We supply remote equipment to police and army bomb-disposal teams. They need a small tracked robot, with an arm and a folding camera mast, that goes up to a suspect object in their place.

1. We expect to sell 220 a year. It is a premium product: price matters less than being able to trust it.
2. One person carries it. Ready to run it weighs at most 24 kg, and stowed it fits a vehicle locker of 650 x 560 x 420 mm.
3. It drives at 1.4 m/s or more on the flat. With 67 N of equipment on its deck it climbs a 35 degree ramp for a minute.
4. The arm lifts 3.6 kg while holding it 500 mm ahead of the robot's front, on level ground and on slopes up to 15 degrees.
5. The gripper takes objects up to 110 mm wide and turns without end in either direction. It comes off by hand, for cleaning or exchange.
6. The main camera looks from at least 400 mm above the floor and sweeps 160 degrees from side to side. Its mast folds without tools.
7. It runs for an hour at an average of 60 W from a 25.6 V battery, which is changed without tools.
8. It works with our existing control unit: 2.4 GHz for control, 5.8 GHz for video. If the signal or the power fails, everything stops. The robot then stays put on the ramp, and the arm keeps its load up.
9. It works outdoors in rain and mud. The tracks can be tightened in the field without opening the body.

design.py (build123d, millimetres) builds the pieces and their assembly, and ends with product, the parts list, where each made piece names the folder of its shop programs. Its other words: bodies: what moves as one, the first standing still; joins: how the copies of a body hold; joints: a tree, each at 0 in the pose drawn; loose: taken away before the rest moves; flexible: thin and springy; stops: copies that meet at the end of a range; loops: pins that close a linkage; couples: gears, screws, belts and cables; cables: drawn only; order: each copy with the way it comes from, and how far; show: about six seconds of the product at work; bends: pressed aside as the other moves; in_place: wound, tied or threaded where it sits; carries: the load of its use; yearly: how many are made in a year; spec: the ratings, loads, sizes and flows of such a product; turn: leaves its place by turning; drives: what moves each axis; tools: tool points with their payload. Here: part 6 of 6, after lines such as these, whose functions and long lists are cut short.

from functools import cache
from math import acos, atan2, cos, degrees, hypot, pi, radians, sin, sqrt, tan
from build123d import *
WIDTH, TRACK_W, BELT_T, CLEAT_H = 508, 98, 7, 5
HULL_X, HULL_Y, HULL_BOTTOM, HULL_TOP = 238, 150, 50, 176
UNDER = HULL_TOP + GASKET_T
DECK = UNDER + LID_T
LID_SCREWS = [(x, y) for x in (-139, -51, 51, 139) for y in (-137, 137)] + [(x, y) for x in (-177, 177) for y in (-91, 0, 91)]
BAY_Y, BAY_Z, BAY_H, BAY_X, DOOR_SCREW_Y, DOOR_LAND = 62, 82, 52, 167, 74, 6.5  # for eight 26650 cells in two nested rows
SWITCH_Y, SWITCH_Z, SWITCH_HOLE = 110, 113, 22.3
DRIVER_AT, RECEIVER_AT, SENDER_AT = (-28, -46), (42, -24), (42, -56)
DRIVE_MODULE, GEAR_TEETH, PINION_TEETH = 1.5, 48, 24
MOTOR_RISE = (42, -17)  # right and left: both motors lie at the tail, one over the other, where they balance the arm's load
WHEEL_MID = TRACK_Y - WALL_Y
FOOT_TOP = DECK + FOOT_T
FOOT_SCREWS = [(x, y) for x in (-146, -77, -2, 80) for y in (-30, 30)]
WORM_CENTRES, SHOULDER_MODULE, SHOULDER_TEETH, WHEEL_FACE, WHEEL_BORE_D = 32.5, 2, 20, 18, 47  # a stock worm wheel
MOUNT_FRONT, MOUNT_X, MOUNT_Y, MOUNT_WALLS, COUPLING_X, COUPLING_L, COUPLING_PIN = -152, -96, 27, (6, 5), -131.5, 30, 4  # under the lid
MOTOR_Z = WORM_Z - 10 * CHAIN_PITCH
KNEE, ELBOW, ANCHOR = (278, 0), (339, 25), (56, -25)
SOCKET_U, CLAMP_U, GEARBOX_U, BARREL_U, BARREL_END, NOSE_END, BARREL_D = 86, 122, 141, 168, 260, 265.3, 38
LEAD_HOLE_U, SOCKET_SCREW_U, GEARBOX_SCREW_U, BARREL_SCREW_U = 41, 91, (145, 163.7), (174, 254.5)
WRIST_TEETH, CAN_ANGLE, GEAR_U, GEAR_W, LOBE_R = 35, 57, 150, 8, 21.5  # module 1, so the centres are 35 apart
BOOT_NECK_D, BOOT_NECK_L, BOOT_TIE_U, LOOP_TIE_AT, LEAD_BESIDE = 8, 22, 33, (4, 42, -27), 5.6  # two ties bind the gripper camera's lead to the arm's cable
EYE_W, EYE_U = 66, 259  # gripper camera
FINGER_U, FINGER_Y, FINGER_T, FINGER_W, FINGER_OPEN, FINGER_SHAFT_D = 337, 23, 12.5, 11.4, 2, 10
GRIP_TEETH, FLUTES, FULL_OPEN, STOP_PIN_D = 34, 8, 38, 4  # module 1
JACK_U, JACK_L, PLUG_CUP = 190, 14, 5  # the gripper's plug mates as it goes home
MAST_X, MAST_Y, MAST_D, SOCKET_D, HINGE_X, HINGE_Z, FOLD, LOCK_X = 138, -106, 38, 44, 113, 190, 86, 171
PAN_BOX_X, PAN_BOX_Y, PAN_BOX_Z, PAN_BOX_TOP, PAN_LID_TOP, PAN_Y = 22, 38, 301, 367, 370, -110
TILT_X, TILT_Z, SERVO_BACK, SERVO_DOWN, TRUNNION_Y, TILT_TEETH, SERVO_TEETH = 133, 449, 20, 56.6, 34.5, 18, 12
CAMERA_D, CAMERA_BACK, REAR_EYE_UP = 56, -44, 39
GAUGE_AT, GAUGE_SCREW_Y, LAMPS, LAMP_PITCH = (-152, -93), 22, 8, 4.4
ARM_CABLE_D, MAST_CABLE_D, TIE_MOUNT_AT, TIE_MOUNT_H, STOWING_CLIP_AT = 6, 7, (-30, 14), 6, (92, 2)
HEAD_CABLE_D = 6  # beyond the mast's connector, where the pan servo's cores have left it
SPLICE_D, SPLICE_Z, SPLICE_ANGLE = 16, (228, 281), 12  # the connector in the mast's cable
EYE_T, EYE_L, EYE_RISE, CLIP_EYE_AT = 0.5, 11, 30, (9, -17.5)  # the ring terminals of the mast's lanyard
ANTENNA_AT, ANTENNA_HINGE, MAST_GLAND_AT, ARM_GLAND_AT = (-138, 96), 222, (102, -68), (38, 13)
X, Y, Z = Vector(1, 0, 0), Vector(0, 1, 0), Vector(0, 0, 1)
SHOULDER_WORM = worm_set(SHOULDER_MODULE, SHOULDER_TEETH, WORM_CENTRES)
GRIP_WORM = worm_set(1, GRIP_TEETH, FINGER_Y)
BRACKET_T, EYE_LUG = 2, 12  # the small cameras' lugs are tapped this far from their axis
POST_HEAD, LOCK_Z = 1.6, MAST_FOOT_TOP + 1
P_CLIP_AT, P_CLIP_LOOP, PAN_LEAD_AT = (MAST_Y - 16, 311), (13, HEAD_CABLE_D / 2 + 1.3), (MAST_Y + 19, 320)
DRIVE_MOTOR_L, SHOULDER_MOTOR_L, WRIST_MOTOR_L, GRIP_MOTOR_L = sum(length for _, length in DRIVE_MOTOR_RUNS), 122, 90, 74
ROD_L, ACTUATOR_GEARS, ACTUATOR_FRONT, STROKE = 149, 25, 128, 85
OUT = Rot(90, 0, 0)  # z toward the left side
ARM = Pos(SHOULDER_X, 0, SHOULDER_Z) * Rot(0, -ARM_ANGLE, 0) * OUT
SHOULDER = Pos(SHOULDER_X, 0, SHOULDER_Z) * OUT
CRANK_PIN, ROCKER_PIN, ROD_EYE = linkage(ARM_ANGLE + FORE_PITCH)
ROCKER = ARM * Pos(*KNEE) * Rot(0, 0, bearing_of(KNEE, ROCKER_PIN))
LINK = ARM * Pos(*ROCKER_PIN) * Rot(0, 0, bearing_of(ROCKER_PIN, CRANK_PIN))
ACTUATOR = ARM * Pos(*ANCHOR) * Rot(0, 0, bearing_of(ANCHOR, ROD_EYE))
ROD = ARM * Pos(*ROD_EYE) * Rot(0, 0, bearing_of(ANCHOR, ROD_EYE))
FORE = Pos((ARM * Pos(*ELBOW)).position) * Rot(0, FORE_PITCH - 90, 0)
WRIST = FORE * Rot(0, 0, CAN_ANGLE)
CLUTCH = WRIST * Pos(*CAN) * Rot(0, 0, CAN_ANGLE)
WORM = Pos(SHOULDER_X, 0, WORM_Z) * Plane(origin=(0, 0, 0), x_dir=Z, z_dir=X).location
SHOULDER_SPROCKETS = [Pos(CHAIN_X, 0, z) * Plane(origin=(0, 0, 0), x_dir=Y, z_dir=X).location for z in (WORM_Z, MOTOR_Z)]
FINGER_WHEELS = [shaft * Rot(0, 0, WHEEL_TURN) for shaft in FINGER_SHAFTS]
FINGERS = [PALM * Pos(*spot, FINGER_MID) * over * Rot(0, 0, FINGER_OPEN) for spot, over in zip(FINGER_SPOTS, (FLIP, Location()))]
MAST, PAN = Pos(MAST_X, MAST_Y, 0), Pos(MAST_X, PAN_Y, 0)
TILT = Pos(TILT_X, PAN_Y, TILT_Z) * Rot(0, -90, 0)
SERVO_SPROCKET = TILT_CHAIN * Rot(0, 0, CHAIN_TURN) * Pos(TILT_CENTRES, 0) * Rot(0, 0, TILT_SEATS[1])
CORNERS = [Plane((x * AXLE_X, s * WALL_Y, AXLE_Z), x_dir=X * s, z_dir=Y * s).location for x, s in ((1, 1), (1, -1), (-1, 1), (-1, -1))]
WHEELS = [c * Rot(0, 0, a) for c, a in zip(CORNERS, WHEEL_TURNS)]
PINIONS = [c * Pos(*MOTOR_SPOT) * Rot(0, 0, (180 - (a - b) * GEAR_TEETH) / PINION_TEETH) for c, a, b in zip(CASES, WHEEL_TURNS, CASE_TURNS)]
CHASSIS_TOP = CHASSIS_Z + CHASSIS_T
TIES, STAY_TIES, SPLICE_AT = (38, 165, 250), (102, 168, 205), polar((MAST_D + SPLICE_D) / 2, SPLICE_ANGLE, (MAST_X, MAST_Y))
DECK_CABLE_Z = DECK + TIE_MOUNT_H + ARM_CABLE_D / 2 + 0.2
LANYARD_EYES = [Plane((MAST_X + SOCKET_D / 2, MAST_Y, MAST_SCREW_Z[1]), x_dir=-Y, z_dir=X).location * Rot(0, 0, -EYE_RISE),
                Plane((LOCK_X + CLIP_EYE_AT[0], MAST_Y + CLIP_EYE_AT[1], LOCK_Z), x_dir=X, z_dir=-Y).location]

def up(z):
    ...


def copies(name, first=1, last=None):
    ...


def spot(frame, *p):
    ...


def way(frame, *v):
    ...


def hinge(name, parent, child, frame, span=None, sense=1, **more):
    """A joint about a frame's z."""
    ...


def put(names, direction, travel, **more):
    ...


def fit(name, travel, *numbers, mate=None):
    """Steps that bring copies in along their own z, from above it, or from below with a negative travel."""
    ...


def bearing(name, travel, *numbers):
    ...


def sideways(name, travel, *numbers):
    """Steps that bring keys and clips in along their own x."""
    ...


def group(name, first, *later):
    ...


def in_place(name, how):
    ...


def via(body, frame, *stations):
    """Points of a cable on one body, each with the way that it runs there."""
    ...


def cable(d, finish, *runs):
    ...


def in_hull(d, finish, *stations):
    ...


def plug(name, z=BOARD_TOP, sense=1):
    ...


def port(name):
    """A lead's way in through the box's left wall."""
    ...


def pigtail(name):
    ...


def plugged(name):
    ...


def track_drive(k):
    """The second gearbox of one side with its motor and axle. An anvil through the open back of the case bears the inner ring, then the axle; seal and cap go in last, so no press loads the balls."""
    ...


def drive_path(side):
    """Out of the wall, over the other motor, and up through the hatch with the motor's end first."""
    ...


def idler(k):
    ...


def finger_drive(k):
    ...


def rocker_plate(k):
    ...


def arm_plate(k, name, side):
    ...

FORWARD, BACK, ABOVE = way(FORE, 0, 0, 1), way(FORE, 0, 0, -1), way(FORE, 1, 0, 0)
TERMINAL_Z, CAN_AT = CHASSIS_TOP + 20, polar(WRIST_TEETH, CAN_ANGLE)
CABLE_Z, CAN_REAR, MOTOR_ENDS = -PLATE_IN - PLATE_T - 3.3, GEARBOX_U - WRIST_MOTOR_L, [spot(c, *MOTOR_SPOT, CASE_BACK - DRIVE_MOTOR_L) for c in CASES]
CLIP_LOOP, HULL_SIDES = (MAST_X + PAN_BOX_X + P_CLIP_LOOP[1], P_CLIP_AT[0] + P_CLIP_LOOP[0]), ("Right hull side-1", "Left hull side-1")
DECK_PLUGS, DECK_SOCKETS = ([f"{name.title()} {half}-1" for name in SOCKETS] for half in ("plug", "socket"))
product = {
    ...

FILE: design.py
    "joints": [
        hinge("right track", "hull", "right rear wheel", WHEELS[0] * up(WHEEL_MID), sense=-1),
        hinge("left track", "hull", "left rear wheel", WHEELS[1] * up(WHEEL_MID)),
        hinge("right idler", "hull", "right front wheel", WHEELS[2] * up(WHEEL_MID), sense=-1),
        hinge("left idler", "hull", "left front wheel", WHEELS[3] * up(WHEEL_MID)),
        hinge("right pinion", "hull", "right motor", PINIONS[0] * up(-11), sense=-1),
        hinge("left pinion", "hull", "left motor", PINIONS[1] * up(-11)),
        hinge("shoulder", "hull", "upper arm", SHOULDER, [-19, 181]),
        hinge("worm", "hull", "shoulder worm", WORM),
        hinge("shoulder sprocket", "hull", "shoulder motor", SHOULDER_SPROCKETS[1]),
        hinge("elbow", "upper arm", "forearm", ARM * Pos(*ELBOW), [-22.5, 157.5], -1),
        hinge("knee", "upper arm", "rocker", ROCKER),
        hinge("link pin", "rocker", "link", LINK),
        hinge("anchor", "upper arm", "actuator", ACTUATOR),
        {"name": "stroke", "type": "slide", "on": "actuator", "moves": "actuator rod", "at": spot(ACTUATOR, ACTUATOR_FRONT, 0, 0), "axis": way(ACTUATOR, 1, 0, 0), "range": [6 - STROKE, 6]},
        hinge("wrist", "forearm", "hand", FORE * up(NOSE_END)),
        hinge("wrist pinion", "forearm", "wrist motor", CLUTCH * up(GEAR_U)),
        hinge("gripper", "hand", "left finger", FINGER_WHEELS[1], [-1.5, FULL_OPEN]),
        hinge("right finger", "hand", "right finger", FINGER_WHEELS[0], sense=-1),
        hinge("gripper worm", "hand", "gripper worm", FORE * up(FINGER_U)),
        {"name": "lock clip", "type": "slide", "on": "hull", "moves": "lock clip", "at": [LOCK_X, MAST_Y, LOCK_Z], "axis": [0, -1, 0], "range": [0, 24], "loose": True},
        hinge("mast fold", "hull", "mast", Pos(HINGE_X, MAST_Y, HINGE_Z) * OUT, [0, FOLD], after={"lock clip": 24}, holds_by=["Lock clip-1", "Mast foot-1"]),
        hinge("pan", "mast", "yoke", PAN * up(PAN_LID_TOP), [-90, 90]),
        hinge("tilt", "yoke", "camera", Pos(TILT_X, PAN_Y, TILT_Z) * OUT, [-65, 35], -1),
        hinge("tilt sprocket", "yoke", "tilt servo", SERVO_SPROCKET, sense=-1),
        hinge("antenna fold", "hull", "antenna", Pos(*ANTENNA_AT, ANTENNA_HINGE) * OUT, [0, 90], -1, holds_by=["Antenna base-1", "Antenna whip-1"]),
    ],
    "stops": [{"joint": "mast fold", "at": 0, "between": ["Mast foot-1", "Mast base-1"]}, {"joint": "gripper", "at": FULL_OPEN, "between": ["Wheel pin-2", "Gripper housing-1"]}],
    "bends": [["Mast clip-1", "Mast tube-1"], ["Lock clip-1", "Lock post-1"]],
    "loops": [
        {"between": ["link", "forearm"], "at": spot(ARM * Pos(*CRANK_PIN)), "axis": [0, 1, 0]},
        {"between": ["actuator rod", "rocker"], "at": spot(ROD), "axis": [0, 1, 0]},
    ],
    "couples": [
        *[{"follows": f"{side} pinion", "drive": f"{side} track", "ratio": -GEAR_TEETH / PINION_TEETH, "between": [f"Motor pinion-{k}", f"Axle gear-{k}"]} for k, side in ((1, "right"), (2, "left"))],
        *[{"follows": f"{side} idler", "drive": f"{side} track", "between": [f"Track sprocket-{k + 2}", f"Track sprocket-{k}"], "belt": f"Track-{k}"} for k, side in ((1, "right"), (2, "left"))],
        {"follows": "worm", "drive": "shoulder", "ratio": -SHOULDER_TEETH, "between": ["Shoulder worm-1", "Shoulder wheel-1"]},
        {"follows": "shoulder sprocket", "drive": "worm", "between": ["Shoulder sprocket-2", "Shoulder sprocket-1"], "belt": "Shoulder chain-1"},
        {"follows": "wrist pinion", "drive": "wrist", "ratio": -1, "between": ["Wrist pinion-1", "Spindle gear-1"]},
        {"follows": "gripper worm", "drive": "gripper", "ratio": -GRIP_TEETH, "between": ["Gripper worm-1", "Finger wheel-2"]},
        {"follows": "right finger", "drive": "gripper worm", "ratio": -1 / GRIP_TEETH, "between": ["Finger wheel-1", "Gripper worm-1"]},
        {"follows": "tilt sprocket", "drive": "tilt", "between": ["Servo sprocket-1", "Camera sprocket-1"], "belt": "Tilt chain-1"},
    ],
    "drives": [
        *[{"joint": f"{side} track", "by": [f"Drive motor-{k}", f"Drive motor shaft-{k}"], "rated": 4.7, "peak": 15, "speed": 1000, "brake": True} for k, side in ((1, "right"), (2, "left"))],
        # The slip coupling lies ahead of the worm, which holds the arm whether it slips or not
        {"joint": "shoulder", "by": ["Shoulder motor-1", "Shoulder motor shaft-1"], "rated": 45, "peak": 55, "speed": 12},
        # The linkage makes 26 N m of the actuator's 3000 N when folded, 110 at mid-stroke and 51 stretched; rated and peak are for the folded end, less friction
        # Its lined bushes bear 26 MPa under the payload at the folded end, and 40 when the elbow is blocked
        {"joint": "elbow", "by": ["Elbow actuator-1", "Elbow actuator rod-1"], "rated": 20, "peak": 24, "speed": 10},
        {"joint": "wrist", "by": ["Wrist motor-1", "Wrist motor shaft-1"], "rated": 3.5, "peak": 5, "speed": 95},
        # Both fingers together: a short peak up to the coupling's slip sets 85 N on each rubber tip, and the worm keeps it without current
        {"joint": "gripper", "by": ["Gripper motor-1", "Gripper motor shaft-1"], "rated": 9, "peak": 17, "speed": 9},
        {"joint": "pan", "by": ["Pan servo-1", "Pan servo spline-1"], "rated": 0.7, "peak": 1.6, "speed": 60},
        {"joint": "tilt", "by": ["Tilt servo-1", "Tilt servo horn-1"], "rated": 1, "peak": 2.3, "speed": 60},
    ],
    # At full forward reach the payload holds for level ground, and the controller keeps the tracks to 0.5 m/s2; on slopes to 15 degrees it is 2 kg there
    "tools": [{"on": "Finger-2", "at": spot(FINGERS[1], 80, -18, 0), "payload_kg": 3.6}],
    # Rails
    #   25.6 V, 12 A lasting: battery with its 15 A fuse (its own protection opens later, at 28 A), main switch (which cuts every drive and drops the brakes), track driver, and from its terminals the arm board (10 A fuse).
    #   The track driver draws 10 A at most, and 7 A while an arm joint runs (one at a time, 2.9 A at most); cameras, radios and servos add 1.8 A. On a climb it gives up speed, not torque.
    #   From the arm board, each by a converter of its own: 5 V, 5 A for the two servos; 5 V, 1 A for controller, receiver and sensors; 12 V, 2 A for the video transmitter and,
    #   through a quick fuse for each cable, the mast's cameras (750 mA) and the gripper's (250 mA).
    # Loads
    #   Drive motors: track driver, which allows each 15 A for 2 s, 10 A for 60 s and 5.3 A for good, and takes its commands from the board's driver plug.
    #   Track brakes (0.3 A): the driver's brake outputs, by two more cores of each motor's cable; they close once the driver has stopped the tracks.
    #   Shoulder motor (bridge 1, 2.9 A) and its angle sensor: the shoulder cable. Charge gauge: the gauge cable.
    #   Elbow actuator (2.4 A) and its potentiometer, wrist motor, gripper motor (1.1 A, through slip ring and plug): bridges 2 to 4; with the gripper camera, the arm cable.
    #   Pan and tilt servos, main and rear camera: the mast cable. The receiver's failsafe stops all motors 0.5 s after the signal is lost.
    # The deck's cables and the antenna's lead lie in loops that let it be lifted 150 mm to their plugs, each of which fits one socket only; the battery's let it slide right out to its own.
    # The cables' cores branch off at their ends
    "cables": [
        in_hull(3.5, "red", (BAY_X + 0.1, -44, 128, -1, 0, 0), (146, -68, 134, -0.2, -1, 0.4), (166, -102, 152, 1, -0.2, 0.3), (194, -66, 156, 0, 1, 0), (186, 50, 150, -0.1, 1, -0.1), (184, 98, 124, 0.5, 0.8, -0.5), (HULL_X - 26, SWITCH_Y, SWITCH_Z + 4, 1, 0, 0)),
        in_hull(3.5, "red", (HULL_X - 26, SWITCH_Y, SWITCH_Z - 4, -1, 0, 0), (180, 92, 114, -0.3, -1, 0.5), (176, 48, 142, 0, -1, 0.1), (176, -50, 144, -0.1, -1, 0), (140, -102, 146, -1, -0.3, -0.1), (76, -120, 136, -1, -0.2, -0.4),
                (22, -120, 100, -0.9, 0.5, -0.7), *port("plus"), (3, -66, 93, -0.2, 1, -0.1), (0, -52, TERMINAL_Z, 0, 0, -1)),
        in_hull(3.5, "black", (BAY_X + 0.1, -44, 120, -1, 0, 0), (140, -52, 120, -1, -0.5, 0), (128, -80, 120, 0.3, -1, 0), (160, -88, 122, 1, 0.1, 0), (186, -94, 128, 0.3, -1, 0.4), (164, -110, 134, -1, 0, 0), (76, -128, 128, -1, -0.1, -0.2),
                (10, -128, 100, -1, 0.3, -0.6), *port("minus"), (-4, -72, 92, 0.3, 1, -0.1), (0, -60, TERMINAL_Z, 0, 0, -1)),
        in_hull(5, "black", (*MOTOR_ENDS[0], 0, -1, 0), (124, -64, 140, -0.9, -1, 0.1), (74, -102, 148, -1, -0.5, 0.1), (-10, -132, 128, -1, -0.1, -0.4), (-56, -126, 98, -0.6, 0.7, -0.6), *port("right motor"), (-63, -68, 93, 0.1, 1, -0.1), (-60, -52, TERMINAL_Z, 0, 0, -1)),
        in_hull(5, "black", (*MOTOR_ENDS[1], 0, 1, 0), (114, 58, 92, -1, 0, 0.5), (96, 30, 104, 0, -1, 0.2), (96, -74, 108, 0, -1, 0), (66, -110, 82, -1, -0.2, -0.6), (-20, -120, 78, -1, 0, 0.1), *port("left motor"), (-53, -62, 95, -0.1, 1, 0), (-56, -42, TERMINAL_Z, 0, 0, -1)),
        in_hull(3, "black", (SENDER_AT[0], SENDER_AT[1] - 8, CHASSIS_TOP + 16, 0, 0, 1), *[(x, y, z, 0, -1, 0) for x, y, z, *_ in port("antenna")[::-1]], (38, -108, 104, -0.3, 0, 1), (24, -88, 118, -0.6, 1, 0), (-30, 0, 117, -0.4, 1, 0), (-50, 100, 116, -0.4, 1, 0),
                (-100, 124, 122, -1, -0.1, 0.2), (*ANTENNA_AT, 150, 0, 0, 1), (*ANTENNA_AT, UNDER - 10, 0, 0, 1)),
        in_hull(4, "red", (0, -34, TERMINAL_Z, 0, 0, 1), (-22, -14, 95, -1, 0.9, 0), plug("supply", 78, -1), plug("supply", sense=-1)),
        in_hull(2.5, "grey", plug("driver"), plug("driver", 76), (-22, -16, 88, 0, -1, 0), (-22, -31, CHASSIS_TOP + 21, 0, 0, -1), (-21, -31, CHASSIS_TOP + 14, 0, 0, -1)),
        in_hull(2.5, "grey", plug("receiver"), plug("receiver", 76), (18, -11, 91, 0.8, -1, 0), (28, -24, CHASSIS_TOP + 13, 0, 0, -1)),
        in_hull(3, "grey", plug("video"), plug("video", 78), (34, -24, 100, -0.1, -1, 0), (30, -50, CHASSIS_TOP + 16, 0, 0, -1)),
        in_hull(2, "black", (56, -26, CHASSIS_TOP + 13, 0, 0, 1), (56, -38, 84, 0, -1, 0), (56, -50, CHASSIS_TOP + 16, 0, 0, -1)),
        in_hull(2.5, "grey", pigtail("gauge"), (-62, 65, 87, 1, 0.4, 0), plug("gauge", 76, -1), plug("gauge", sense=-1)),

        in_hull(4, "black", pigtail("shoulder"), (-48, 52, 96, 0.5, 1, 0.2), plug("shoulder", 79, -1), plug("shoulder", sense=-1)),
        in_hull(5, "grey", pigtail("arm"), (-48, 22, 98, 1, 0.7, 0.3), (6, 60, 101, 1, 0.7, 0), plug("arm", 79, -1), plug("arm", sense=-1)),
        in_hull(5, "black", pigtail("mast"), (-44, -12, 103, 1, 0.4, 0.2), (28, 16, 103, 1, 0.4, 0), plug("mast", 79, -1), plug("mast", sense=-1)),
        in_hull(4, "black", plugged("shoulder"), (-152, 30, 100, -0.6, -0.5, 0.8), (-162, -8, 116, 0, -1, 0.1), (-134, -42, 132, 1, -0.2, 0.4), (-60, -42, 143, 1, 0, 0), (24, -36, 143, 1, 0.1, 0), (41, -21, 143, 0, 1, 0),
                (MOUNT_X + SHOULDER_MOTOR_L, -6, MOTOR_Z - 6, -1, 0, 0)),
        in_hull(3, "grey", plugged("shoulder"), (-152, 42, 92, -1, 0.2, 0.7), (-172, 36, 118, -1, 0, 0.6), (-204, 52, 126, -1, 0.1, 0), (-223, 10, 120, 0, -1, 0), (-214, -46, 126, 0.5, -1, 0.3), (-184, -62, 142, 1, 0, 0.3),
                (MOUNT_FRONT - 10, -38, MOTOR_Z, 0, 1, 0), (MOUNT_FRONT - 10, -14, MOTOR_Z, 0, 1, 0)),
        in_hull(3, "grey", plugged("gauge"), (-166, 70, 76, -1, 0, -0.3), (-204, 30, 68, 0, -1, 0), (-200, -56, 70, 0.3, -1, 0.1), (-164, -94, 104, 0.5, -0.2, 1), (*GAUGE_AT, UNDER - 12, 0, 0, 1), (*GAUGE_AT, DECK + 1, 0, 0, 1)),
        cable(ARM_CABLE_D, "grey",
              via("hull", Location(), plugged("arm"), (-176, 18, 86, -1, 0.7, 0.1), (-186, 58, 104, 0.4, 1, 0.6), (-130, 80, 128, 1, 0, 0.2), (0, 66, 128, 1, -0.3, 0), (36, 32, 132, 0.1, -1, 0.2),
                  (*ARM_GLAND_AT, UNDER - 22, 0, 0, 1), (*ARM_GLAND_AT, DECK + 3, 0, 0, 1), (16, 13, 203, -1, 0, 0), (TIE_MOUNT_AT[0] + 5, TIE_MOUNT_AT[1], DECK_CABLE_Z, -1, 0, 0), (TIE_MOUNT_AT[0] - 3, TIE_MOUNT_AT[1], DECK_CABLE_Z, -1, 0, 0),
                  (-66, 34, 193, -1, 0.6, 0), (-100, 42, 198, -1, 0.1, 0.4), (-126, 42.5, 238, 0, 0, 1)),
              via("upper arm", ARM, (8, 21, CABLE_Z - 3, 1, -0.35, 0), *[(s, 10, CABLE_Z, 1, 0, 0) for s in TIES], (322, 0, CABLE_Z - 1, 1, 0, 0)),
              via("forearm", FORE, (*LOOP_TIE_AT, 1, 0, 0), (24, 35, -6, 0, -0.3, 1), (*CAN_AT, CAN_REAR - BOOT_NECK_L - 2, 0, 0, 1), (*CAN_AT, CAN_REAR, 0, 0, 1))),
        cable(4, "grey", via("upper arm", ARM, (TIES[0] + 8, 10, CABLE_Z, 1, -0.1, -0.1), (80, -16, CABLE_Z - 2, 0.4, -1, 0)), via("actuator", ACTUATOR, (33, -4, -30, 0, -0.2, 1), (33, -4, -14, 0, 0, 1))),
        cable(2.5, "black", via("forearm", WRIST, (38, 0, 10, -0.5, 0, 1), (24, 0, 32, -0.7, 0, 1), (13, 0, LEAD_HOLE_U - 0.5, -1, 0, 0), (0, 0, CAN_REAR + 4, 0, 0, 1), (0, 0, 116, 0, 0, 1))),
        cable(2.5, "black", via("hand", FORE, (0, 0, 149, 0, 0, 1), (0, 0, JACK_U, 0, 0, 1))),
        cable(3, "black", via("forearm", FORE, (LOOP_TIE_AT[0] - 10, LOOP_TIE_AT[1], LOOP_TIE_AT[2] + 3, 1, 0, 0), (*LOOP_TIE_AT[:2], LOOP_TIE_AT[2] + LEAD_BESIDE - 1, 1, 0, 0), (22, 30.5, -4, 0.1, -0.4, 1),
                              (CAN_AT[0], CAN_AT[1] - LEAD_BESIDE, BOOT_TIE_U, 0, 0, 1), (25, 12, 52, 0.3, -0.8, 1), (30.3, 0, 78, 0, 0, 1), *[(30.3, 0, u, 0, 0, 1) for u in STAY_TIES],
                              (36, 10, 225, 1, 0.4, 0.8), (53, 7, 229, 1, -0.4, 0.3), (EYE_W, 0, EYE_U - 10, 0, 0, 1))),
        cable(MAST_CABLE_D, "black",
              via("hull", Location(), plugged("mast"), (-166, -34, 86, -1, -0.8, 0.1), (-166, -72, 116, 0.7, -0.4, 0.9), (-100, -72, 138, 1, 0.1, 0.1), (70, -68, 146, 1, 0, 0), (*MAST_GLAND_AT, UNDER - 5, 0, 0, 1), (*MAST_GLAND_AT, DECK + 24, 0, 0, 1)),
              via("mast", Location(), (124, -68, 225, 1, 0, 0), (160, -76, 207, 0.6, -0.8, -0.1), (*SPLICE_AT, SPLICE_Z[0], 0, 0, 1))),
        # 173 mm lie free between clip and tilt servo, and bend on 22 mm or more over the whole pan
        cable(HEAD_CABLE_D, "black",
              via("mast", Location(), (*SPLICE_AT, SPLICE_Z[1], 0, 0, 1), (*CLIP_LOOP, P_CLIP_AT[1] - 7, 0, 0, 1), (*CLIP_LOOP, P_CLIP_AT[1] + 7, 0, 0, 1)),
              via("yoke", Location(), (199, -63, 358, 0.3, 0.7, 0.7), (199, -57, 390, -0.2, -0.3, 0.9), (158, -101.5, 397, -0.6, -1, -0.4))),
        cable(3, "grey", via("mast", Location(), (*SPLICE_AT, SPLICE_Z[1], 0.3, 0.4, 1), (176, -91, 308, 0, 0.4, 1), (MAST_X + PAN_BOX_X + 1, *PAN_LEAD_AT, -1, 0, 0), (MAST_X + 10, *PAN_LEAD_AT, -1, 0, 0))),
        # The camera's lead passes over the servo's post and loops out to the left: 155 mm, which bend on 16 mm or more over the whole tilt
        cable(4, "black", via("yoke", Location(), (160, -114, 402.4, 0.7, -1, 0.7), (192, -166, 414, 0.5, -0.4, 0.6)), via("camera", TILT, (-2, -23, -80, 0.1, 1, 0), (0, 0, CAMERA_BACK - 13, 0, 0, 1))),
        cable(2.5, "black", via("camera", TILT, (4, 4, CAMERA_BACK - 9, 1, 1, -0.3), (22, 16, -48, 1, 0, 0.8), (34, 15, -30, 0.3, 0, 1), (36, 7.5, -23, 0, -1, 0), (REAR_EYE_UP, 0, CAMERA_BACK - BRACKET_T + 8.5, 0, 0, -1))),
        cable(1.2, "black", via("mast", LANYARD_EYES[0], (EYE_L - 3, 0, 1.6, 1, 0, 0), (EYE_L + 2, 0, 1.6, 1, 0, 0)), via("lock clip", Location(), (194, -130, 220, 1, 0.1, -0.3)),
              via("lock clip", LANYARD_EYES[1], (EYE_L + 2, 0, 1.6, -1, 0, 0), (EYE_L - 3, 0, 1.6, -1, 0, 0))),
        in_hull(1.2, "black", (FOOT_SCREWS[6][0], FOOT_SCREWS[6][1] - 4, FOOT_TOP + 1, 0, -1, 0), (86, -52, DECK + 2, 1, -0.3, -0.1), (97, -38, DECK + 1, 0, 1, 0), (STOWING_CLIP_AT[0] + 4.5, STOWING_CLIP_AT[1] - 22, DECK + 1, 0, 1, 0)),
    ],
    "order": [
        # Hull
        {"put": ["Hull wrap-1"]},
        put(HULL_SIDES[0], Y, 20), put(HULL_SIDES[1], -Y, 20), put("Deck frame-1", Z, 20),
        # The frame's nuts are pressed in after welding and anodising
        *[{"put": [copy], "path": [[0, 0, -10], [-0.2 * x, -0.2 * y, 0], [0, 0, 30]]} for copy, (x, y) in zip(copies("Frame nut"), LID_SCREWS)],
        put("Handle-1", -X, 20), *fit("Handle bolt", 70), *[{"put": copies(name), "path": [[110, 0, 0], [0, 0, 90]]} for name in ("Handle washer", "Handle nut")],
        # Drives, idlers and electronics, through the hatch
        *[step for k, s in ((1, 1), (2, -1)) for step in (idler(k), {"put": [f"@idler {k}"], "path": [[0, -110 * s, 0], [100, 0, 0], [0, 0, 140]]})],
        *fit("Idler washer", 10), *fit("Idler screw, nylon patch", 20),
        *[step for k, s in ((1, 1), (2, -1)) for step in (group(f"jack {k}", f"Jack screw-{k}", *fit("Jack lock nut", 20, k), put(f"Jack block-{k}", -X, 45)), put(f"@jack {k}", Y * s, 30))],
        *[{"put": copies("Jack block screw, thread lock", k, k + 1), "path": [[0, -40 * s, 0], [0, 0, 110]]} for k, s in ((1, 1), (3, -1))],
        track_drive(2), {"put": ["@drive 2"], "turn": {"at": spot(CORNERS[1]), "axis": [0, 1, 0], "angle": MOTOR_RISE[0] - MOTOR_RISE[1]}, "path": drive_path(-1)},
        track_drive(1), {"put": ["@drive 1"], "path": drive_path(1)}, *fit("Gear case screw, thread lock", 20),
        *fit("Main switch", 40), {"put": ["Switch nut-1"], "path": [[-28, 0, 0], [0, -170, 0], [-30, 0, 30], [-40, 0, 0], [0, 0, 80]]},
        *[step for k, y in ((1, -135), (2, 0)) for step in (group(f"rail {k}", f"Battery rail-{k}", *fit("Rail nut", 10, *range(3 * k - 2, 3 * k + 1))),
                                                             {"put": [f"@rail {k}"], "path": [[-2, 0, 0], [0, y + 2, 0], [0, 0, 8], [-24, 0, 24], [-68, 0, 0], [0, 0, 80]]})],
        *fit("Sealing washer", 10, 1, 2, 3, 4), *fit("Rail screw, thread lock", 15),
        group("box", "Electronics box-1",
              group("chassis", "Chassis plate-1", *fit("Chassis nut", 10), *fit("Board standoff", -15), *fit("Driver stud", -15), *fit("Arm board", 20), *fit("Board screw, nylon patch", 25),
                    *fit("Track driver", 30), *fit("Driver nut", 30), *fit("Receiver", 30), *fit("Video transmitter", 30)),
              put("@chassis", Z, 60), put(DECK_SOCKETS, -X, 20), {"put": copies("Socket nut"), "path": [[11, 0, 0], [0, 0, 30]]}, *fit("Box grommet", 10)),
        put("@box", Z, 140), *fit("Sealing washer", 10, 7, 8, 9, 10), *fit("Chassis screw, nylon patch", 20), put("Electronics box lid-1", Z, 100), *fit("Box lid screw", 100), put("Lid gasket-1", Z, 10),
        *fit("Gasket stop", 10),
        # Wheels and tracks. The idlers are slid back to take the tracks on; the jack screws then tension them, and the idler screws are tightened through the wheels' large holes
        *sideways("Hub key", 10), *fit("Track sprocket", 70), *fit("Wheel hub", 60),
        *[step for k, side in ((1, Y), (2, -Y)) for step in (group(f"track {k}", f"Track carcass-{k}", {"put": [f"Track-{k}"], "in_place": "poured"}), put(f"@track {k}", side, 110))],
        *fit("Wheel disc", 60), *fit("Rim screw, nylon patch", 65), *fit("Axle washer", 35), *fit("Axle screw, thread lock", 45),
        # The lid, with all that is screwed to it from beneath
        group("deck", "Lid-1", *fit("Foot nut", 10), *fit("Arm gland", 15), *fit("Arm gland nut", 15),
              group("shoulder", "Shoulder housing-1", *bearing("Worm bearing", 70, 2), *fit("Shoulder bush", -50, 1),
                    group("shoulder shaft", "Shoulder shaft-1", *sideways("Wheel key", 10), put("Shoulder wheel-1", Y, 60)),
                    put("@shoulder shaft", Y, 70), put("Shoulder worm-1", X, 90, lead=SHOULDER_WORM[0], at=spot(WORM)), *bearing("Worm bearing", 20, 1),
                    *fit("Worm shim", 10), *fit("Worm cap", 10), *fit("Worm cap screw, thread lock", 20),
                    group("shoulder cover", "Shoulder cover-1", *fit("Shoulder bush", -20, 2)), put("@shoulder cover", Y, 30), *fit("Shoulder cover screw, thread lock", 20),
                    put("Shoulder sprocket-1", -X, 35), *fit("Sprocket pin", 80, 1), put("Foot plate-1", -Z, 20), *fit("Housing screw, thread lock", 25)),
              put("@shoulder", Z, 20), *fit("Foot screw, thread lock", 20),
              group("shoulder motor", "Motor mount-1", *fit("Jackshaft bush", -10), *fit("Shoulder motor", -30, mate="Shoulder motor shaft"), *fit("Shoulder motor screw, thread lock", 70),
                    {"put": ["Shoulder clutch-1"], "path": [[-13.5, 0, 0], [0, 0, -50]]}, put("Shoulder sprocket-2", -Z, 45), put("Jackshaft-1", -X, 45), *fit("Sprocket pin", -45, 2), *fit("Clutch pin", -45),
                    *fit("Shoulder sensor", 15, mate="Shoulder sensor rotor"), *fit("Sensor screw, thread lock", 25)),
              *fit("Chain shim", 10), put("@shoulder motor", -Z, 20), *fit("Foot front screw, thread lock", 30), *fit("Mount screw, thread lock", 25), in_place("Shoulder chain", "threaded"),
              group("nose", "Shoulder nose-1", *fit("Nose bush", 30)), put("@nose", -X, 40), *fit("Nose screw, thread lock", 40), *fit("Tie mount", 15),
              put("Cradle saddle-1", Z, 20), *fit("Cradle post", 40), *fit("Mast clip", 20), *fit("Sealing washer", 10, *range(11, 17)), *fit("Cradle screw, nylon patch", 20), *fit("Clip screw, nylon patch", 20),
              group("gauge", "Gauge block-1", *fit("Charge gauge", -15)), put("@gauge", Z, 20), *fit("Gauge screw, thread lock", 20),
              *fit("Antenna gland", 20), *fit("Antenna gland nut", 15), *fit("Antenna base", 60, mate="Antenna whip"), *fit("Mast gland", 20), *fit("Mast gland nut", 15),
              group("mast", "Mast base-1", *fit("Lock post", -25),
                    group("pole", "Mast foot-1", put("Mast tube-1", Z, 30), *fit("Lanyard eye", 10, 1), *fit("Mast screw, thread lock", 30, 1, 2)),
                    put("@pole", Z, 30), *fit("Mast hinge pin", 60), group("lock clip", "Lock clip-1", {"put": ["Lanyard eye-2"], "in_place": "threaded"}), put("@lock clip", -Y, 50)),
              put("@mast", Z, 20), *fit("Mast base screw, thread lock", 20)),
        # The deck is held over the hatch while its cables are plugged into the shut box
        {"put": DECK_PLUGS, "path": [[-12, 0, 0], [0, 0, 60], [40, 0, 0], [0, 0, 60]]},
        {"put": ["@deck"], "path": [[0, 0, 8], [10, 0, 0], [0, 0, 70]]}, *fit("Lid screw, nylon patch", 170), in_place("Deck cable tie", "tied"), *fit("Stowing clip", 40),
        # Camera head
        put("Pan box-1", Z, 30), *fit("Mast screw, thread lock", 30, 3, 4), *fit("Cable clip", 15), *fit("Cable clip screw, thread lock", 20), *fit("Servo lead grommet", 15),
        put("Mast connector-1", X, 20), in_place("Mast cable tie", "tied"),
        group("pan", "Pan lid-1", *bearing("Small bearing", 15, 2), *fit("Pan bearing spacer", -30), *bearing("Small bearing", -30, 3), put("Pan shaft-1", Z, 30),
              *fit("Pan bearing shim", -25), *fit("Fine nut, thread lock", 25, 3), *fit("Pan servo", -25, mate="Pan servo spline"), *fit("Servo screw, thread lock", 40, 1, 2, 3, 4)),
        put("@pan", Z, 65), *fit("Pan lid screw, nylon patch", 20),
        group("yoke", "Yoke floor-1", *fit("Servo post", 20), *fit("Servo post screw, thread lock", 20)), put("@yoke", Z, 20), *fit("Pan shaft screw, thread lock", 35),
        *fit("Tilt servo", 45, mate="Tilt servo horn"), *fit("Servo screw, thread lock", 30, 5, 6, 7, 8), *fit("Servo sprocket", 15), *fit("Horn screw, thread lock", 20),
        group("camera", "Main camera-1", *fit("Camera window", 15), *fit("Camera ring", 50), *fit("Ring screw, thread lock", 35), *fit("Camera sprocket", 15), *fit("Sprocket screw, thread lock", 20),
              group("rear camera", "Rear bracket-1", *fit("Small camera", 15, 2), *fit("Small camera screw, thread lock", 15, 2)), put("@rear camera", X, 25), *fit("Rear bracket screw, thread lock", 25)),
        put("@camera", Z, 40), in_place("Tilt chain", "threaded"), *fit("Chain side spacer", 15), *fit("Tilt washer", 15),
        *[step for k, side in ((1, -Y), (2, Y)) for step in (group(f"yoke arm {k}", f"Yoke arm-{k}", *fit("Tilt bush", 15, k)), put(f"@yoke arm {k}", side, 20))],
        *fit("Yoke screw, thread lock", 20), *fit("Long tilt pivot, thread lock", 30), *fit("Short tilt pivot, thread lock", 25),
        # Forearm, from the wrist back
        group("forearm", "Wrist spindle-1", *fit("Drive dog", 15), put("Wrist collar-1", BACK, 150), *bearing("Wrist bearing", -130),
              group("barrel", "Barrel nose-1", *fit("Wrist O-ring", 15), put("Barrel-1", BACK, 20), *fit("Barrel screw, thread lock", 15, *range(7, 13)),
                    group("coupling", "Barrel coupling-1", *bearing("Small bearing", 25, 1), *fit("Wrist snap ring", 20)), put("@coupling", BACK, 20), *fit("Barrel screw, thread lock", 15, *range(1, 7))),
              put("@barrel", BACK, 130), *sideways("Spindle key", 25), put("Spindle gear-1", BACK, 25), *fit("Fine nut, thread lock", 15, 2),
              put("Wrist gearbox-1", BACK, 50), *fit("Grease plug", 15), *fit("Gearbox screw, thread lock", 15, 4, 5, 6),
              group("wrist clutch", "Clutch hub-1", *fit("Wrist pinion", 30), *fit("Wrist clutch lining", 20), *fit("Wrist clutch washer", 20),
                    *fit("Wrist clutch spring", 20), *fit("Fine nut, thread lock", 15, 1),
                    group("wrist motor", ["Wrist motor-1", "Wrist motor shaft-1"], *fit("Motor flange", 20), *fit("Motor flange screw, thread lock", 25)), put("@wrist motor", BACK, 25), *fit("Hub pin", 25)),
              put("@wrist clutch", BACK, 40),
              group("socket", "Wrist socket-1", *fit("Slip ring", 45, mate="Slip ring rotor")), put("@socket", BACK, 20), *fit("Gearbox screw, thread lock", 15, 1, 2, 3), *fit("Gripper socket", 110),
              put("Wrist clamp-1", BACK, 100), *fit("Wrist clamp screw, thread lock", 20), *fit("Wrist motor screw, thread lock", 10), *fit("Motor boot", -80),
              put("Forearm tube-1", BACK, 30), *fit("Socket screw, thread lock", 12), *fit("Lead grommet", 10),
              put("Front clamp-1", ABOVE, 40), put("Clamp strap-1", way(FORE, -1, 0, 0), 30), *fit("Strap screw, thread lock", 60), put("Forearm stay-1", ABOVE, 30),
              put("Elbow block-1", BACK, 30), *fit("Block screw, thread lock", 15), put("Clamp cap-1", ABOVE, 20),
              group("gripper camera", "Camera bracket-1", *fit("Small camera", 15, 1), *fit("Small camera screw, thread lock", 20, 1)), put("@gripper camera", ABOVE, 20),
              *fit("Cap screw, thread lock", 35), in_place("Stay cable tie", "tied")),
        # Upper arm and elbow
        *arm_plate(1, "Left arm plate", -Y), put(copies("Long pin"), Y, 30), put(["Pin spacer-1", "Pin spacer-3"], Y, 70), *rocker_plate(1), put("Knee spacer-1", Y, 50),
        put(["Elbow actuator-1", "Elbow actuator rod-1"], Y, 70), *rocker_plate(2), put("Rod pin-1", Y, 30), put(["Pin spacer-2", "Pin spacer-4"], Y, 40), *arm_plate(2, "Right arm plate", Y),
        *fit("Arm circlip", 10), *fit("Arm clamp screw, thread lock", 30), put("Rocker spacer-1", way(ROCKER, 1, 0, 0), 30),
        put("@forearm", Z, 60), put(copies("Elbow spacer"), X, 40), put("Elbow pin-1", -Y, 12), put("Elbow collar-1", Y, 20), *fit("Collar set screw, thread lock", 15),
        *[step for k, side in ((1, -Y), (2, Y)) for step in (group(f"link {k}", f"Elbow link-{k}", *fit("Link bush", -12, k, k + 2)), put(f"@link {k}", X, 40))],
        put(copies("Link pin"), Y, 60), *sideways("Pin clip", -15), *sideways("Link clip", -15), *[in_place(f"{where} cable tie", "tied") for where in ("Shoulder", "Middle", "Elbow", "Loop", "Boot")],
        group("rest post", "Rest post-1", put("Post foot-1", -Z, 10), *fit("Post screw, thread lock", 20)), put("@rest post", Z, 20), *fit("Post foot screw, thread lock", 20),
        # Gripper and battery
        group("gripper", "Gripper housing-1", *fit("Worm bush", 15), *fit("Finger bush", 35, 1, 2), *finger_drive(1), *finger_drive(2),
              put(["Thrust bearing shaft washer-1", "Thrust bearing housing washer-1"], ABOVE, 35), put("Thrust shim-1", ABOVE, 35),
              put("Gripper worm-1", BACK, 65, lead=GRIP_WORM[0], at=spot(FORE)),
              group("gripper drive", "Gripper tube-1", *fit("Gripper motor", -30, mate="Gripper motor shaft"), *fit("Gripper motor screw, thread lock", 40), *fit("Gripper plug", -10),
                    *fit("Gripper clutch", 35), *bearing("Gripper bearing", 15)),
              put("@gripper drive", BACK, 25), *fit("Gripper screw, thread lock", 15),
              group("gripper lid", "Gripper lid-1", *fit("Finger bush", 15, 3, 4)), put("@gripper lid", ABOVE, 25), *fit("Gripper lid screw, thread lock", 25), *fit("Small lid screw, thread lock", 25),
              put(copies("Finger"), ABOVE, 20), in_place("Finger dip", "poured"), *fit("Finger pin", 30), *fit("Finger screw, thread lock", 25)),
        put("@gripper", FORWARD, 100), put("Battery-1", X, 85), *fit("Main fuse", 20), group("door", "Battery door-1", *fit("Door gasket", -10), *fit("Door spacer", -10)), put("@door", X, 15),
        *fit("Sealing washer", 10, 5, 6), *fit("Door thumb screw", 25),
    ],
    "show": [
        {"move": {"right track": 180, "left track": 180, "pan": 35}, "seconds": 1.2},
        {"move": {"shoulder": 120, "elbow": 105, "gripper": FULL_OPEN, "pan": -15, "tilt": -20}, "seconds": 1.6},
        {"move": {"shoulder": 135, "elbow": 104, "wrist": 180, "tilt": -35}, "seconds": 1},
        {"move": {"gripper": 6}, "seconds": 0.6},
        {"move": {"shoulder": 60, "elbow": 55, "wrist": 0, "pan": 0, "tilt": 10, "right track": 0, "left track": 0}, "seconds": 1.6},
    ],
    "carries": [{"on": ["Lid-1"], "newtons": 67}],
    "spec": {"grams": 20400, "size": [None, WIDTH, None], "volts": 25.6, "watts": 60, "run_hours": 1, "use": "outdoor"},
}
